Offices, meeting rooms and classrooms want a USB port in the wall plate or patch panel, with the cable behind it kept out of sight. Installers need a passive USB 2.0 coupler that fits a standard keystone opening and takes an ordinary Type-A plug at the front and at the rear. It goes in from behind the panel and comes out again by hand, with its neighbours left in place. From the room it should show a plain white face without a joint line.

The power pair, data pair and shield run straight through, like to like. The maker produces small connectors. Its toolroom can look after at most two moulds with side slides for this product, and it has no ultrasonic welder.

**Fixed interfaces**
- Keystone opening: 14.7 mm wide and 19.3 mm high at its latching edges. These are 1.5 to 2.0 mm thick, with their back 8.7 mm behind the visible face. The face window suits a 14.5 × 16.0 mm nose.
- USB 2.0 Standard-A receptacle: opening 12.5 × 5.12 mm, for a plug of 12.0 × 4.5 mm.

| Target or limit | Value |
|---|---|
| Yearly volume | 100,000 |
| Factory cost | 1.00 euro at most |
| Width, beside neighbours | 18 mm at most |
| Length, face to rear | 40 mm at most |
| Mass | 10 g at most |
| Plug force | 35 N at most going in, 10 N at least coming out |
| Snagged cable, either end | 50 N along the axis; body stays whole and in the panel |
| Removal | one finger, no tool |
| Current | 1.5 A at 5 V, contacts at most 30 °C warmer |
| Data | 480 Mbit/s |
| Life | 1,500 matings |
| Surroundings | dry rooms, 0 to 40 °C; plastics to V-0 |

## Design

**What the coupler has to carry**

Plugs push inward with up to 35 N, and a snagged cable pulls with 50 N. A front push and a rear pull both drive the coupler out of the back of the panel. A rear push and a front pull press it against the panel. The force path therefore matters as much as the circuit.

**Design decisions**

1. **The ports stand upright.** A socket with its play needs 13.3 mm. Lying across the 14.5 mm nose, it would leave walls of 0.6 mm. Upright in the 16 mm height it leaves 1.35 mm.

2. **One lengthwise board joins the sockets.** It connects the pins, joins the shields and carries the plug forces.
   - Wires would need ten hand joints in each coupler, a million a year.
   - A board across the axis, with a socket on each face, would be shorter. The second socket's solder joints would then lie under the first socket.
   - The 40 mm limit leaves room for a lengthwise board of 14 × 13 × 1.2 mm, and the coupler comes to 34.5 mm. The two rows of tails stand 4.5 mm apart, centre to centre.
   - Two like sockets back to back have opposite pin order, so the lines must cross on two copper layers. These tracks aren't in the model yet.

3. **The front is one piece and the rear is two halves.**
   - Two full-length halves would need no slides, but they would put a joint down the face and split the latch.
   - A one-piece rear cap would save a part, but its barbs would need side slides. The front housing and the insulator already use the two moulds allowed.
   - Rear halves split on the upright middle plane carry their barbs, ribs and pegs along the mould's pull, so they need no slides.

4. **The body is flame-retardant ABS.** In die-cast zinc, more than five times as dense, the body alone would pass the 10 g allowed for everything. ABS also gives a springy latch and takes solvent cement, which replaces the missing welder.

5. **The latch is part of the front housing.** A separate metal spring would add a piece and a tool against the cost aim.
   - A fixed lug hooks in front of one edge of the opening, and the coupler swings square until the hook on the opposite arm clicks.
   - The arm is 11.4 mm wide and 1.7 mm thick, with 15.4 mm from root to hook. Clearing the edge takes 1.3 mm, a strain of 1.5 × 1.7 × 1.3 / 15.4² = 1.4 % with the force at the hook. A finger on the pad, 10.3 mm from the root, raises it to about 1.8 %. At half the arm's length the strain would be at least 5.6 %, beyond what ABS recovers from.
   - The opening holds the arm in by 0.3 mm, which presses the lug side home with about 2.5 N.
   - Lug and hook sit 2.1 mm ahead of the shoulder, so a 2.0 mm panel has 0.1 mm of play.

6. **The rear snaps on inside the housing.** Tabs 1 mm thick, lapped outside the 16.1 mm body, would pass 18 mm. Inside, each half has one tab with two barbs that drop into windows in the side wall. A barb holds on 2.6 × 0.40 mm. If the left half's two barbs carry the whole 50 N, they bear 50 / (2 × 2.6 × 0.40) = 24 MPa.

7. **The board is meant to have no end play.** Three ribs of the front housing stop its front edge. Two crush pads on the left half overlap its rear edge by 0.04 mm, but the barbs' equal play can undo that. They bear on 0.8 × 1.1 mm each, so 50 N gives 28 MPa. If they crush by another 0.16 mm, the ribs behind them take the load.

8. **Each shell is a set of springs.** It is hard phosphor bronze strip, 0.3 mm thick and nickel plated.
   - Four fingers catch the holes of the plug's shell. A central plug lifts each by 0.67 mm over 7 mm. At constant width the strain would be 1.5 × 0.3 × 0.67 / 7² = 0.62 %, or 680 MPa, which is too much. Tapering the finger from 3.8 to 1.2 mm brings it to about 520 MPa; the strip's proof strength must lie above that.
   - A spring in each narrow wall keeps touching the shield when the plug is home. It is rooted at the mouth, so an entering plug slides along it and cannot catch its end.

9. **The contacts are preloaded beams.** They are phosphor bronze, 1.0 × 0.3 mm, with gold for 1,500 matings.
   - The crown stands 0.41 mm proud of the tongue, and the tip lies under a lip where no plug can catch it.
   - The beam is bent 1.3° further than the lip allows, which adds 0.18 mm over its 7.9 mm. Pressed flush, it gives 1.5 N/mm × 0.59 mm = 0.9 N.

10. **The insulator is glass-filled PBT.** It stands next to soldered joints, where ABS would soften. Its two staked posts carry the plug's push into the board: 35 N over two 1.5 mm posts is 10 MPa in shear. A 50 N snag makes it 14 MPa if the soldered legs take nothing.

11. **Both ends use the same socket.** One set of socket tools then makes 200,000 sockets a year. Complete sockets could be bought, but that would pay another maker for work that is this maker's own trade.

**Making the pieces**

- Front housing: moulded, with the cavity drawn off the nose and the core out of the rear. Four slides free the lug, the latch and the snap windows.
- Rear halves: two-plate moulds. The pocket's roof and floor lean 3°, so that core and cavity shut on each other at an angle.
- Insulator: moulded with the tool opening square to the tongue. One slide forms the contact seats from the rear.
- Shell: stamped and formed in a progressive die, then nickel plated. It lies at 45° on the strip, so no bend runs along the grain.
- Contact: stamped on a carrier strip and gold plated.
- Link board: two-layer FR-4, with plated slots for tails and legs.
- Bought in: resin, strip, laminate, solder and cement. There are no finished parts and no screws.

**Putting it together**

1. Press four contacts into each insulator from the rear.
2. Slide a shell over each insulator from the front and fold its two locks behind the base.
3. Set both sockets on the board, mouths outward. Stake the posts, then solder eight tails and four legs.
4. Test each pin to its like pin, and for shorts to the shell.
5. Lay the rear socket in the left half, wet the split with cement and press on the right half.
6. Push the front housing on until all four barbs click.
7. Test through both ports with plugs.

**Check against the brief**

| Target | Verdict |
|---|---|
| 100,000 a year | Not shown: cycle times, cavities and assembly time have to be worked out; the parts are moulded and stamped, with no side slides in the rear halves |
| Cost 1.00 euro | Not costed; served by the moulded-in latch and one socket used twice. Pieces, plating and assembly must be priced before release |
| Width 18 mm | Met: 16.1 mm at the widest point |
| Length 40 mm | Met: 34.5 mm |
| Mass 10 g | Met: about 8.6 g (ABS 4.7, shells 1.8, insulators 1.2, the rest 0.9) |
| Keystone and USB interfaces | Met: nose 14.5 × 16.0 mm at the shoulder, slightly less at the face; ports 12.5 × 5.12 mm |
| Plain face | Met: one piece |
| Two moulds with slides, no welder | Met |
| Plug forces | To be tested |
| 50 N snag | To be tested; bearing stresses are 24 MPa at the barbs and 28 MPa at the pads, and the hold of lug and hook is still to be calculated |
| One-finger removal | To be tested; about 21 N at the pad |
| 1.5 A, 30 °C rise | To be tested |
| 480 Mbit/s, like to like | To be tested; the program has no tracks, and the data pair needs about 90 ohms, so the board must be laid out first |
| 1,500 matings | To be tested |
| Dry rooms, V-0 | Dry rooms at 0 to 40 °C met: with the allowed 30 °C rise that is 70 °C, and ABS softens near 90 °C; nothing is sealed. V-0 is specified, but the chosen grades must be shown to hold it at their thinnest walls |

**Weak spots**

- The release force is high for a finger. A thinner arm would ease it, but would also press the lug home less. This stays open until hand trials settle the arm's thickness.
- The latch stays bent by 0.3 mm in service, so ABS creep will reduce its preload.
- A 1.5 mm panel leaves 0.6 mm of play along the axis.
- The barbs have 0.04 mm of play in their windows, as much as the crush pads bite, so the board can work loose with any mould error. The pads must be given more bite.
- The contacts are gold plated all over, though only the crown needs it.
- Two small slivers beside each half's rear window shut parallel to the mould's pull and will wear first.
- The cemented rear cannot be opened for repair.

design.py (build123d, millimetres) builds the pieces and their assembly, and ends with product, the parts list, where each made piece names the folder of its shop programs. Its other words: bodies: what moves as one, the first standing still; joins: how the copies of a body hold; stops: copies that meet at the end of a range; order: each copy with the way it comes from, and how far; show: about six seconds of the product at work; stands: false if it is held, hung or bolted down; mounted: what a wall, door or bench holds; set: formed after fitting; limbs: a latch, tab or flap that bends as part of its piece; yearly: how many are made in a year; spec: the ratings, loads, sizes and flows of such a product; tools: tool points with their payload.

FILE: design.py
"""USB 2.0 Type-A keystone coupler, socket to socket. The ports lie in line, parallel to the y axis; the front face is at y = 0."""
from math import cos, pi, radians, tan

from build123d import *


LENGTH, SEAM = 34.5, 24
WALL, EDGE_R, SMALL_R, BREAK, DRAFT, PLAY = 1.2, 0.5, 0.3, 0.2, 0.5, 0.1
GRIP = 0.04  # of the press fits
SLOPE = tan(radians(DRAFT))

# USB 2.0 Standard-A receptacle, upright; y runs inward from its mouth
PORT_W, PORT_H, PORT_DEPTH = 5.12, 12.5, 8.88
TONGUE_T, TONGUE_H, TONGUE_L, TONGUE_GAP = 1.84, 11.1, 8.38, 0.64
TONGUE_X = PORT_W / 2 - TONGUE_GAP - TONGUE_T
PINS = (3.5, 1, -1, -3.5)  # VBUS, D-, D+, ground
RECESS, LEAD_IN = 0.2, 0.3
SOCKET_L, FOOT_W = 13.2, 7.6
POST_D, POST_Y, POST_Z, HEAD_D, HEAD_H = 1.4, 12.1, 2.7, 2.2, 0.55

# Shell, of hard bronze strip: a plug lifts each finger by 0.67 and each side spring by 0.34, within their elastic range
SHELL_T, SHELL_R = 0.3, 0.6
SHELL_W, SHELL_H = PORT_W + 2 * SHELL_T, PORT_H + 2 * SHELL_T
SHELL_L, FLOOR_L = SOCKET_L - SHELL_R, 11.2
FINGER_Z, FINGER_ROOT, FINGER_NECK, FINGER_W, CROWN_W = 3, 10, 4.6, 3.8, 1.2
FINGER_PATH = [(0, FINGER_NECK), (0, 4.07), (1.27, 3), (0.15, 1.6)]  # (inward from the wall, y): a steep holding flank, the crown, a flatter entry
SLIT, SLIT_R, SLIT_Y, BAND = 0.3, 0.1, 0.7, 1.4
SPRING_W, SPRING_ROOT, SPRING_END = 1.8, 1.2, 8.7
SPRING_PATH = [(0, SPRING_ROOT), (0, 1.5), (0.6, 7.6), (0.35, 8.3)]  # (inward from the wall, y)
LEG_W, LEG_Z, LOCK_W, LOCK_L = 1, 4.8, 2.6, 1.5
DOVETAIL_Y, DOVETAIL_NECK, DOVETAIL_W, DOVETAIL_H, SEAM_GAP = (2, 6), 1.2, 1.6, 0.7, 0.04
WALL_X, WALL_Z = (PORT_W + SHELL_T) / 2, (PORT_H + SHELL_T) / 2  # the middle of its walls
NOTCH_X, LEG_Y = SHELL_R + SLIT - PORT_W / 2, FLOOR_L + SHELL_R + SHELL_T / 2
FINGER_SLIT = [(FINGER_NECK, CROWN_W / 2), (FINGER_ROOT, FINGER_W / 2), (FINGER_ROOT, FINGER_W / 2 + SLIT),
               (BAND, FINGER_W / 2 + SLIT), (SLIT_Y, CROWN_W / 2 + SLIT)]
SPRING_SLIT = [(y, SPRING_W / 2 + SLIT) for y in (SPRING_ROOT, SPRING_END)]
LOCK_END = SHELL_L + LOCK_L + (pi / 2 - 1) * (SHELL_R + SHELL_T / 2)  # before it is folded

# Link board; it ends behind the fingers' roots
BOARD_L, BOARD_W, BOARD_T, PIN_SLOT, LEG_SLOT, POST_HOLE = 14, 13, 1.2, (1.3, 0.6), (1.8, 0.9), 1.5
BOARD_X = -SHELL_W / 2 - BOARD_T
BOARD_ENDS = ((LENGTH - BOARD_L) / 2, (LENGTH + BOARD_L) / 2)
POST_L = (POST_HOLE**2 * BOARD_T + HEAD_D**2 * HEAD_H) / POST_D**2  # before it is staked
LEAD_END = BOARD_X - 0.8
LEG_PATH = [(-WALL_X, FLOOR_L - SLIT), (-WALL_X, LEG_Y), (LEAD_END, LEG_Y)]

# Contact and its seat
CHANNEL_W, CHANNEL_D, CHANNEL_Y = 1.2, 1, 2.3
CONTACT_T, CONTACT_R, CONTACT_W, TAIL_Y = 0.3, 0.9, 1, 14.8
TUNNEL_X, SEAT_X, SLOT_T = -0.6, TONGUE_X + CHANNEL_D, CONTACT_T - GRIP
SHANK_X, SHANK_Y, SHANK_W = SEAT_X - CONTACT_T / 2, 11.8, 1.5
TOOTH_Y, TOOTH_L, BITE = (12.4, 13), 0.5, 0.1
CROWN_X, CROWN_Y, TIP_Y, RAMP = -0.22, 3.8, 1.65, radians(28)
CONTACT_FREE = 1.3  # degrees that the beam is bent further than the tongue's lip holds it
CONTACT_PATH = [(LEAD_END, TAIL_Y), (SHANK_X, TAIL_Y), (SHANK_X, SHANK_Y - PLAY), (CROWN_X, CROWN_Y),
                (CROWN_X + (CROWN_Y - TIP_Y) * tan(RAMP), TIP_Y)]  # tail, shank, beam, crown, tip
POCKET_Y, GROOVE_W, GROOVE_D = (1.35, 2.9), 1.6, 0.4  # in the tongue's back, for the contacts' tips and the shell's fingers
PIN_ROW, LEG_ROW, POST_ROW = (LENGTH / 2 - RECESS - y for y in (TAIL_Y, LEG_Y - BREAK, POST_Y))  # from the board's middle; the legs' slots clear their bends

# Front housing; widths and heights hold at the shoulder
NOSE_W, NOSE_H, SHOULDER = 14.5, 16, 8.7  # keystone face
PANEL_T, OPENING_H = 2, 19.3  # keystone opening at the latch, in panels of 1.5 to 2
CATCH = SHOULDER - PANEL_T - PLAY
BODY_W, TOP, BELLY, HEEL, STEP_Y, HEEL_Y = 15.8, 9.2, -8.2, -10.8, 10, 17
WINDOW_W, WINDOW_H = SHELL_W + 2 * PLAY, SHELL_H + 2 * PLAY
LUG_W, LUG_H, LUG_L, LUG_TOP = 10, 1.8, 1.2, 0.9
ARM_W, PAD_Y, PAD_L, PAD_H = 11.4, 10.2, 3, 0.6
ARM_T, ARM_ROOT, ROOT_Z, ARM_SLIT = 1.7, 22, -11.4, 1
PRELOAD = 0.3  # the opening's edge holds the arm in by so much
HOOK_W, HOOK_H, HOOK_L, HOOK_NOSE, HOOK_R = 8, 1, 2.9, 0.3, 4
SNAP_Y, SNAP_L, SNAP_W, SNAP_Z = 19.1, 1.2, 2.8, (4.1, -3.1)  # the windows' rear edge, size and heights
RIB_T, RIB_Z = 1.2, 5.3
CATCH_Z = NOSE_H / 2 - OPENING_H - PRELOAD
AXIS = HOOK_H - CATCH_Z

# Rear halves
REAR_W, REAR_TOP, REAR_BOTTOM = 15.7, 9.3, -10.3
TAB_T, TAB_Y, BARB_H, BARB_LAND = 1, 17, 0.45, 0.3
TAB_X = BODY_W / 2 - WALL + GRIP
SHUT_OFF = 3  # draft of the pocket's roof and floor, along whose front edges core and cavity shut on each other
POCKET_TOP = TOP - WALL + (TAB_X - TAB_T) * tan(radians(SHUT_OFF))  # at the split; the roof runs down to the tab's edge
POCKET_BOTTOM, POCKET_D = REAR_BOTTOM + REAR_TOP - POCKET_TOP, REAR_W / 2 - WALL
BRACE_Y, CRUSH_W, CRUSH_H = 27.8, 0.8, 0.2
PEG_D, PEG_L, PEG_HOLE_L, BOSS_D = 1.2, 2, 2.5, 3.2
PEGS = [(30.5, 8), (30.5, -8.7)]

SOCKETS = [Location((0, RECESS, AXIS)), Location((0, LENGTH - RECESS, AXIS), (180, 0, 0))]
CONTACTS = [place * Pos(0, 0, z) for place in SOCKETS for z in PINS]
LATCH_TURN, CONTACT_TURN, FINGER_TURN, SPRING_TURN = 6.4, 2.8, 5.5, 3.2  # degrees: to free the hook, and as a plug lifts them


def both_sides(half):
    """A symmetric outline from its upper half."""
    return half + [(u, -v) for u, v in reversed(half)]


def prism(plane, outline, width, mode=Mode.ADD):
    """An outline, extruded evenly to both sides of its plane."""
    with BuildSketch(plane) as sketch:
        Polygon(*outline, align=None)
    extrude(sketch.sketch, width / 2, both=True, mode=mode)


def block(xs, ys, zs, mode=Mode.ADD):
    """A box between three pairs of limits."""
    with Locations((min(xs), min(ys), min(zs))):
        Box(*(abs(b - a) for a, b in (xs, ys, zs)), align=Align.MIN, mode=mode)


def strip(plane, path, thickness, radius, width):
    """Bent strip along its middle line."""
    with BuildSketch(plane) as sketch:
        with BuildLine():
            FilletPolyline(*path, radius=radius + thickness / 2)
        trace(line_width=thickness)
    extrude(sketch.sketch, width / 2, both=True)


def lengthwise(width, bottom, top, front, rear, radius=EDGE_R, mode=Mode.ADD):
    """A length of the front housing, drafted toward the face."""
    grow = 2 * (rear - SHOULDER) * SLOPE
    with BuildSketch(Plane.XZ.offset(-rear)) as sketch:
        with Locations((0, (top + bottom) / 2)):
            RectangleRounded(width + grow, top - bottom + grow, radius + grow / 2)
    extrude(sketch.sketch, rear - front, taper=DRAFT, mode=mode)


def crosswise(front, rear, bottom, top, depth, taper=DRAFT):
    """A block or pocket of a rear half, drafted away from the split."""
    with BuildSketch(Plane.YZ) as sketch:
        with Locations((front, bottom)):
            Rectangle(rear - front, top - bottom, align=Align.MIN)
    extrude(sketch.sketch, depth, taper=taper)


def arm(y, inward=0):
    """A point of the latch's profile, measured from the arm's outer face."""
    return y, CATCH_Z + (ROOT_Z - CATCH_Z) * (y - CATCH) / (ARM_ROOT - CATCH) + inward


def make_front_housing():
    roof, tip = NOSE_H / 2, CATCH - HOOK_L
    with BuildPart() as housing:
        # Heel, hollowed to two cheeks that guard the latch
        lengthwise(BODY_W, HEEL, 0, HEEL_Y, SEAM)
        with BuildSketch(Plane.XZ.offset(-HEEL_Y)):
            Rectangle(ARM_W + 2 * ARM_SLIT, 2 * AXIS)
        extrude(amount=ARM_ROOT - HEEL_Y, dir=(0, 1, 0), taper=DRAFT, mode=Mode.SUBTRACT)
        # Body, shoulder and nose
        lengthwise(BODY_W, BELLY, TOP, STEP_Y, SEAM)
        lengthwise(BODY_W, BELLY, roof, SHOULDER, STEP_Y)
        lengthwise(NOSE_W, -roof, roof, 0, SHOULDER)
        fillet(housing.faces().sort_by(Axis.Y)[0].edges(), SMALL_R)
        # Fixed lug, with rounded ends
        with BuildSketch(Plane.YZ) as lug:
            Polygon((CATCH, roof - PLAY), (CATCH, roof + LUG_H), (CATCH - LUG_TOP, roof + LUG_H), (CATCH - LUG_L, roof - PLAY), align=None)
            fillet(lug.vertices().group_by(Axis.Y)[-1].sort_by(Axis.X)[0], SMALL_R)
        extrude(amount=LUG_W / 2, both=True)
        ends = housing.edges(Select.LAST).filter_by(Plane.YZ).filter_by_position(Axis.Z, roof + PLAY, roof + 2 * LUG_H)
        fillet(ends.filter_by_position(Axis.Y, 0, CATCH - PLAY), BREAK)
        # Latch: the arm with its finger pad and a rounded root
        prism(Plane.YZ, [arm(SEAM), arm(PAD_Y + PAD_L + PAD_H), arm(PAD_Y + PAD_L, -PAD_H), arm(PAD_Y, -PAD_H), arm(PAD_Y, ARM_T), arm(SEAM, ARM_T)], ARM_W)
        fillet(housing.edges().sort_by_distance((0, *arm(ARM_ROOT, ARM_T)))[0], EDGE_R)
        # Its hook: a curved ramp meets the opening's edge as the coupler swings in about its lug; the tip stops on the nose
        with BuildSketch(Plane.YZ):
            with BuildLine():
                Polyline((CATCH, -AXIS), arm(CATCH), arm(PAD_Y), arm(PAD_Y, ARM_T), arm(tip, ARM_T), arm(tip, ARM_T - HOOK_NOSE))
                RadiusArc(arm(tip, ARM_T - HOOK_NOSE), (CATCH, -AXIS), -HOOK_R)
            make_face()
        extrude(amount=HOOK_W / 2, both=True)
        # Room inside, with lead-ins for the tabs and the socket; port window and snap windows
        lengthwise(NOSE_W - 2 * WALL, WALL - roof, roof - WALL, WALL, SHOULDER + WALL, EDGE_R, Mode.SUBTRACT)
        fillet(housing.edges(Select.LAST).group_by(Axis.Y)[0], SMALL_R)
        lengthwise(BODY_W - 2 * WALL, BELLY + WALL, roof - WALL, SHOULDER + WALL, STEP_Y + WALL, PLAY, Mode.SUBTRACT)
        lengthwise(BODY_W - 2 * WALL, BELLY + WALL, TOP - WALL, STEP_Y + WALL, SEAM, PLAY, Mode.SUBTRACT)
        chamfer(housing.edges(Select.LAST).group_by(Axis.Y)[-1], LEAD_IN)
        funnel = [(SHOULDER, -WINDOW_H / 2), (SHOULDER, WINDOW_H / 2), (STEP_Y + WALL, roof - WALL + EDGE_R), (STEP_Y + WALL, BELLY + WALL)]
        prism(Plane.YZ, funnel, WINDOW_W, Mode.SUBTRACT)
        with BuildSketch(Plane.XZ):
            RectangleRounded(WINDOW_W, WINDOW_H, SMALL_R)
        extrude(amount=-WALL - SMALL_R, mode=Mode.SUBTRACT)
        with Locations(*[(0, SNAP_Y - SNAP_L / 2, z) for z in SNAP_Z]):
            Box(2 * BODY_W, SNAP_L, SNAP_W, mode=Mode.SUBTRACT)
        # Six ribs lead the front socket in and stop the board
        rib = (BODY_W - WINDOW_W) / 2 - WALL + BREAK
        with BuildSketch(Plane.XZ.offset(-WALL)):
            with GridLocations(WINDOW_W + rib, RIB_Z, 2, 3):
                Rectangle(rib, RIB_T)
        extrude(amount=BOARD_ENDS[0] - WALL, dir=(0, 1, 0), taper=DRAFT)
        chamfer([e for e in housing.edges(Select.LAST).group_by(Axis.Y)[-1] if abs(e.center().X) < WINDOW_W / 2 + SMALL_R], LEAD_IN)
    return housing.part


def rear_half(pegs):
    """The half on the +x side, with pegs or with their holes."""
    depth, floor, roof, stop = POCKET_D, POCKET_BOTTOM, POCKET_TOP, BOARD_ENDS[1] - GRIP + CRUSH_H
    with BuildPart() as half:
        crosswise(SEAM, LENGTH, REAR_BOTTOM, REAR_TOP, REAR_W / 2)
        fillet([e for e in half.edges() if e.center().X > WALL and e.center().Y > SEAM + WALL], EDGE_R)
        # Pocket and rear window; an angle rib on roof and floor guides the socket, and leaves the side wall free to give with the tab
        with BuildPart(mode=Mode.SUBTRACT):
            crosswise(TAB_Y, LENGTH, floor, roof, depth, SHUT_OFF)
            with BuildSketch(Plane.YZ):
                with Locations((SEAM - WALL, floor)):
                    Rectangle(LENGTH - SEAM, roof - floor, align=Align.MIN)
                with Locations(*PEGS):
                    Circle(BOSS_D / 2, mode=Mode.SUBTRACT)
            extrude(amount=depth, taper=DRAFT, mode=Mode.INTERSECT)
        fillet([e for e in half.edges(Select.LAST) if abs(e.center().X - depth) < GRIP and e.center().Y > SEAM + PLAY], SMALL_R)
        for way, wall in ((1, roof), (-1, -floor)):
            corner = [(stop, RIB_Z), (BRACE_Y, RIB_Z), (BRACE_Y, RIB_Z + RIB_T), (stop + RIB_T, RIB_Z + RIB_T), (stop + RIB_T, wall + PLAY), (stop, wall + PLAY)]
            with BuildSketch(Plane.YZ.offset(depth)):
                Polygon(*[(y, way * z) for y, z in corner[::way]], align=None)
            extrude(amount=-depth, taper=DRAFT)
            # Its crush pad takes up the board's length, and clamps it against the front housing's ribs
            with Locations((0, stop, way * (RIB_Z + RIB_T / 2))):
                Box(depth, 2 * CRUSH_H, CRUSH_W, align=(Align.MIN, Align.CENTER, Align.CENTER))
        block((0, WINDOW_W / 2), (SEAM, LENGTH), (-WINDOW_H / 2, WINDOW_H / 2), Mode.SUBTRACT)
        # A tab slides along the front housing's side wall, with a barb for each window; its root blends into the side wall
        inner = TAB_X - TAB_T
        prism(Plane.XY.offset((TOP + BELLY) / 2), [(TAB_X, stop + RIB_T), (TAB_X, TAB_Y), (inner, TAB_Y), (inner, stop), (depth, stop + RIB_T)], TOP - BELLY - 2 * WALL)
        fillet(half.edges().sort_by_distance((TAB_X, SEAM, 0))[0], SMALL_R)
        catch = SNAP_Y - GRIP
        for z in SNAP_Z:
            prism(Plane.XY.offset(z), [(TAB_X, catch), (TAB_X + BARB_H, catch), (TAB_X + BARB_H, catch - BARB_LAND), (TAB_X, SNAP_Y - SNAP_L)], SNAP_W - 2 * PLAY)
        # Pressed pegs on the two bosses align the halves, and hold them while the cement on the split sets
        with BuildSketch(Plane.YZ):
            with Locations(*PEGS):
                Circle((PEG_D + GRIP if pegs else PEG_D) / 2)
        if pegs:
            extrude(amount=-PEG_L)
            chamfer(half.edges().group_by(Axis.X)[0], BREAK)
        else:
            extrude(amount=PEG_HOLE_L, mode=Mode.SUBTRACT)
    return half.part


def make_left_half():
    return mirror(rear_half(pegs=True), Plane.YZ)


def make_right_half():
    return rear_half(pegs=False)


def seam_line():
    """The dovetailed seam of the shell's floor, as (y, z)."""
    h, neck, head = DOVETAIL_H / 2, DOVETAIL_NECK / 2, DOVETAIL_W / 2
    tails = [p for y in DOVETAIL_Y for p in ((y - neck, -h), (y - head, h), (y + head, h), (y + neck, -h))]
    return [(-SLIT, -h), *tails, (FLOOR_L + SLIT, -h)]


def make_shell(locked=True):
    with BuildPart() as shell:
        with BuildSketch(Plane.XZ):
            RectangleRounded(SHELL_W, SHELL_H, SHELL_R + SHELL_T)
            RectangleRounded(PORT_W, PORT_H, SHELL_R, mode=Mode.SUBTRACT)
        extrude(amount=-SHELL_L)
        # The floor ends short, as a stop for the insulator's foot, and closes in a seam
        block((-SHELL_W, NOTCH_X), (FLOOR_L, SHELL_L), (-SHELL_H, SHELL_H), Mode.SUBTRACT)
        with BuildSketch(Plane.YZ):
            with BuildLine():
                FilletPolyline(*seam_line(), radius=SHELL_T / 2)
            trace(line_width=SEAM_GAP)
        extrude(amount=-SHELL_W, mode=Mode.SUBTRACT)
        for way in (1, -1):
            # Tapered fingers in roof and floor catch the edges of the plug's holes, and draw it home
            with BuildSketch(Plane.YZ.shift_origin((0, 0, way * FINGER_Z))) as slit:
                Polygon(*both_sides(FINGER_SLIT), align=None)
                fillet(slit.vertices().group_by(Axis.X)[-1], SLIT_R)
            extrude(amount=SHELL_W, both=True, mode=Mode.SUBTRACT)
            for wall in (1, -1):
                strip(Plane.XY.offset(way * FINGER_Z), [(wall * (WALL_X - u), y) for u, y in FINGER_PATH], SHELL_T, SHELL_R, CROWN_W)
            # A spring in each narrow wall presses on the plug and joins the shields
            prism(Plane((0, 0, way * WALL_Z), (0, 1, 0)), both_sides(SPRING_SLIT), 2 * SHELL_T, Mode.SUBTRACT)
            strip(Plane.YZ, [(y, way * (WALL_Z - u)) for u, y in SPRING_PATH], SHELL_T, SHELL_R, SPRING_W)
            # Solder leg, and the lock that is folded behind the insulator
            strip(Plane.XY.offset(way * LEG_Z), LEG_PATH, SHELL_T, SHELL_R, LEG_W)
            y, z = SOCKET_L + SHELL_T / 2, way * WALL_Z
            if locked:
                strip(Plane.YZ, [(FLOOR_L, z), (y, z), (y, z - way * LOCK_L)], SHELL_T, SHELL_R, LOCK_W)
            else:
                block((-LOCK_W / 2, LOCK_W / 2), (FLOOR_L, LOCK_END), (z - SHELL_T / 2, z + SHELL_T / 2))
    return shell.part


def ramp(y):
    """The x of the contact's face between its crown and its tip."""
    return CROWN_X + (CROWN_Y - y) * tan(RAMP) - CONTACT_T / 2 / cos(RAMP)


def make_insulator(staked=True):
    with BuildPart() as insulator:
        # Base, pressed into the shell behind the fingers' roots, and a foot whose two posts are staked in the board and hand it the plug's push
        with BuildSketch(Plane.XZ.offset(-SOCKET_L)):
            RectangleRounded(PORT_W + GRIP, PORT_H + GRIP, SHELL_R + GRIP / 2)
        extrude(amount=SOCKET_L - PORT_DEPTH)
        front = insulator.faces().sort_by(Axis.Y)[0]
        chamfer(front.edges(), BREAK, FINGER_ROOT - PORT_DEPTH, reference=front)
        chamfer(insulator.faces().sort_by(Axis.Y)[-1].edges(), SHELL_R - PLAY)
        block((-SHELL_W / 2, 0), (FLOOR_L, SOCKET_L), (-FOOT_W / 2, FOOT_W / 2))
        steps = [(-SHELL_W / 2, POST_HOLE, BOARD_T), (BOARD_X, HEAD_D, HEAD_H)] if staked else [(-SHELL_W / 2, POST_D, POST_L)]
        for x, diameter, length in steps:
            with BuildSketch(Plane.YZ.offset(x)):
                with Locations((POST_Y, POST_Z), (POST_Y, -POST_Z)):
                    Circle(diameter / 2)
            extrude(amount=-length)
        chamfer(insulator.edges().group_by(Axis.X)[0], BREAK)
        # Tongue
        block((TONGUE_X, TONGUE_X + TONGUE_T), (PORT_DEPTH - TONGUE_L, PORT_DEPTH), (-TONGUE_H / 2, TONGUE_H / 2))
        chamfer(insulator.faces().sort_by(Axis.Y)[0].edges(), LEAD_IN)
        # Two grooves in its back make room for the roof's fingers
        back = TONGUE_X + TONGUE_T
        for z in (FINGER_Z, -FINGER_Z):
            block((back - GROOVE_D, back), (0, FINGER_PATH[1][1]), (z - GROOVE_W / 2, z + GROOVE_W / 2), Mode.SUBTRACT)
        # For each contact a channel, a tunnel through the base whose wall backs the shank, and a slot for the teeth
        for z in PINS:
            width = (z - CHANNEL_W / 2, z + CHANNEL_W / 2)
            block((TONGUE_X, SEAT_X), (CHANNEL_Y, PORT_DEPTH), width, Mode.SUBTRACT)
            block((TUNNEL_X, SEAT_X), (PORT_DEPTH, SOCKET_L), width, Mode.SUBTRACT)
            block((SEAT_X - SLOT_T, SEAT_X), (SHANK_Y, SOCKET_L), (z - SHANK_W / 2, z + SHANK_W / 2), Mode.SUBTRACT)
            # A pocket from the back leaves a lip over the contact's tip, which holds it down and preloads it
            start, end = POCKET_Y
            prism(Plane.XY.offset(z), [(ramp(start), start), (ramp(CHANNEL_Y), CHANNEL_Y), (SEAT_X, end), (back, end), (back, start)], CHANNEL_W, Mode.SUBTRACT)
    return insulator.part


def shank_edge():
    """One edge of the contact's shank, with two teeth that bite into the insulator, as (y, z)."""
    low, high = SHANK_W / 2, SHANK_W / 2 + BITE
    teeth = [p for y in TOOTH_Y for p in ((y - TOOTH_L, low), (y - TOOTH_L / 3, high), (y, high), (y, low))]
    return [(SHANK_Y, CONTACT_W / 2), (SHANK_Y, low), *teeth, (SOCKET_L, low), (SOCKET_L, CONTACT_W / 2)]


def make_contact():
    with BuildPart() as contact:
        strip(Plane.XY, CONTACT_PATH, CONTACT_T, CONTACT_R, CONTACT_W)
        prism(Plane.YZ.offset(SHANK_X), both_sides(shank_edge()), CONTACT_T)
    return contact.part

def make_link_board():
    with BuildPart() as board:
        with BuildSketch():
            Rectangle(BOARD_L, BOARD_W)
            with Locations(*[(x, y) for x in (-PIN_ROW, PIN_ROW) for y in PINS]):
                SlotOverall(*PIN_SLOT, rotation=90, mode=Mode.SUBTRACT)
            with GridLocations(2 * LEG_ROW, 2 * LEG_Z, 2, 2):
                SlotOverall(*LEG_SLOT, rotation=90, mode=Mode.SUBTRACT)
            with GridLocations(2 * POST_ROW, 2 * POST_Z, 2, 2):
                Circle(POST_HOLE / 2, mode=Mode.SUBTRACT)
        extrude(amount=BOARD_T)
    return board.part


if __name__ == "__main__":
    shell, insulator, contact = make_shell(), make_insulator(), make_contact()
    assembly = Compound(children=[
        Location((0, 0, AXIS)) * make_front_housing(),  # Front housing-1
        Location((0, 0, AXIS)) * make_left_half(),  # Left half-1
        Location((0, 0, AXIS)) * make_right_half(),  # Right half-1
        Location((BOARD_X, LENGTH / 2, AXIS), (90, 90, 0)) * make_link_board(),  # Link board-1
        *[place * shell for place in SOCKETS],  # Shell
        *[place * insulator for place in SOCKETS],  # Insulator
        *[place * contact for place in CONTACTS],  # Contact
    ])


def spring(name, copy, place, root, corners, axis, turn):
    """A contact, finger or side spring, between two corners, that a plug bends about its root."""
    at = place * Pos(root)
    return {"name": name, "of": copy, "box": [[*map(min, *corners)], [*map(max, *corners)]], "at": at.position,
            "axis": (at * Pos(axis)).position - at.position, "range": [0, turn]}


def beam(k, place):
    y = SHANK_Y - PLAY
    return spring(f"beam {k}", f"Contact-{k}", place, (SHANK_X, y, 0), [(TUNNEL_X, 0, -CONTACT_W), (PORT_W / 2, y, CONTACT_W)], (0, 0, 1), CONTACT_TURN)


def finger(k, n, wall, z):
    y, half = FINGER_ROOT - BREAK, (FINGER_W + SLIT) / 2
    corners = [(0, BAND + GRIP, z - half), (wall * SHELL_W, y, z + half)]
    return spring(f"finger {k}", f"Shell-{n}", SOCKETS[n - 1], (wall * WALL_X, y, z), corners, (0, 0, wall), FINGER_TURN)


def side_spring(k, n, wall):
    y, half = SPRING_PATH[1][1], (SPRING_W + SLIT) / 2
    corners = [(-half, y, 0), (half, SPRING_END - PLAY, wall * SHELL_H)]
    return spring(f"side spring {k}", f"Shell-{n}", SOCKETS[n - 1], (0, y, wall * WALL_Z), corners, (wall, 0, 0), SPRING_TURN)


latch = {"name": "latch", "of": "Front housing-1", "box": [[-ARM_W / 2 - PLAY, 0, -AXIS - 1], [ARM_W / 2 + PLAY, ARM_ROOT - EDGE_R, ROOT_Z + ARM_T + SMALL_R]],
         "at": [0, ARM_ROOT - EDGE_R, AXIS + ROOT_Z + ARM_T / 2], "axis": [-1, 0, 0], "range": [0, LATCH_TURN]}
beams = [beam(k, place) for k, place in enumerate(CONTACTS, 1)]
walls = [(n, wall) for n in (1, 2) for wall in (1, -1)]
fingers = [finger(k, *which) for k, which in enumerate([(*wall, z) for wall in walls for z in (FINGER_Z, -FINGER_Z)], 1)]
fingers += [side_spring(k, *wall) for k, wall in enumerate(walls, 1)]


def move(limbs, share, seconds):
    return {"move": {limb["name"]: share * limb["range"][1] for limb in limbs}, "seconds": seconds}


def socket_steps(n, inward):
    """The contacts go into the insulator from the rear; the shell slides over it from the front."""
    return {"group": f"socket {n}", "steps": [
        {"put": [f"Insulator-{n}"]},
        *[{"put": [f"Contact-{4 * n - k}"], "from": [0, inward, 0], "travel": 16} for k in range(4)],
        {"put": [f"Shell-{n}"], "from": [0, -inward, 0], "travel": 16}]}


product = {
    "name": "USB 2.0 Type-A keystone coupler",
    "yearly": 100000,
    "pieces": {
        "Front housing": {"folder": "front_housing", "material": "ABS V0", "finish": "white plastic"},
        "Left half": {"folder": "left_half", "material": "ABS V0", "finish": "white plastic"},
        "Right half": {"folder": "right_half", "material": "ABS V0", "finish": "white plastic"},
        "Link board": {"folder": "link_board", "material": "FR4", "finish": "green plastic"},
        "Shell": {"folder": "shell", "material": "phosphor bronze", "finish": "nickel", "set": True},
        "Insulator": {"folder": "insulator", "material": "PBT-GF30 V0", "finish": "white plastic", "set": True},
        "Contact": {"folder": "contact", "material": "phosphor bronze", "finish": "gold"},
    },
    "bodies": {"frame": ["Front housing-1"]},
    "joins": [
        *[[f"Contact-{k + 1}", f"Insulator-{k // 4 + 1}", "press"] for k in range(8)],  # by its teeth
        *[[f"Contact-{k + 1}", "Link board-1", "solder"] for k in range(8)],
        *[[f"Shell-{n}", f"Insulator-{n}", "press"] for n in (1, 2)],
        *[[f"Shell-{n}", f"Insulator-{n}", "stake"] for n in (1, 2)],  # two locks are folded behind the base, not upset
        *[[f"Insulator-{n}", "Link board-1", "stake"] for n in (1, 2)],
        *[[f"Shell-{n}", "Link board-1", "solder"] for n in (1, 2)],
        ["Left half-1", "Right half-1", "press"],  # by the pegs
        ["Left half-1", "Right half-1", "glue"],  # solvent cement on the split
        ["Left half-1", "Front housing-1", "snap"],
        ["Right half-1", "Front housing-1", "snap"],
    ],
    "limbs": [latch, *beams, *fingers],
    "stops": [{"joint": "latch", "at": LATCH_TURN, "between": ["latch", "Front housing-1"]}],
    "order": [
        socket_steps(1, 1), socket_steps(2, -1),
        {"group": "link", "steps": [{"put": ["Link board-1"]}, *[{"put": [f"@socket {n}"], "from": [1, 0, 0], "travel": 10} for n in (1, 2)]]},
        {"put": ["Left half-1"]},
        {"put": ["@link"], "from": [1, 0, 0], "travel": 15},
        {"put": ["Right half-1"], "from": [1, 0, 0], "travel": 15},
        {"put": ["Front housing-1"], "from": [0, -1, 0], "travel": 28},
    ],
    "show": [move([latch], 1, 1.2), move([latch], 0, 0.4), move(fingers, 1, 0.8), move(beams, 1, 0.8), move(fingers + beams, 0, 1), move([latch], 1, 1), move([latch], 0, 0.8)],
    "stands": False, "mounted": ["Front housing-1"],
    "spec": {"mates": [["Front housing-1", "keystone jack"], ["Shell-1", "USB 2.0 Standard-A receptacle"]],
             "swap": {"pull": [0, 1, 0], "grip": "Front housing-1", "release": "latch", "tools": False},  # it is tilted off its lug before it is drawn back
             "loads": [{"on": "Insulator-1", "newtons": 35, "way": [0, 1, 0]}, {"on": "Insulator-2", "newtons": 35, "way": [0, -1, 0]},
                       {"on": "Shell-2", "newtons": 50, "way": [0, 1, 0]}],
             "volts": 5, "amps": {"Contact-1": 1.5}, "grams": 8},
}
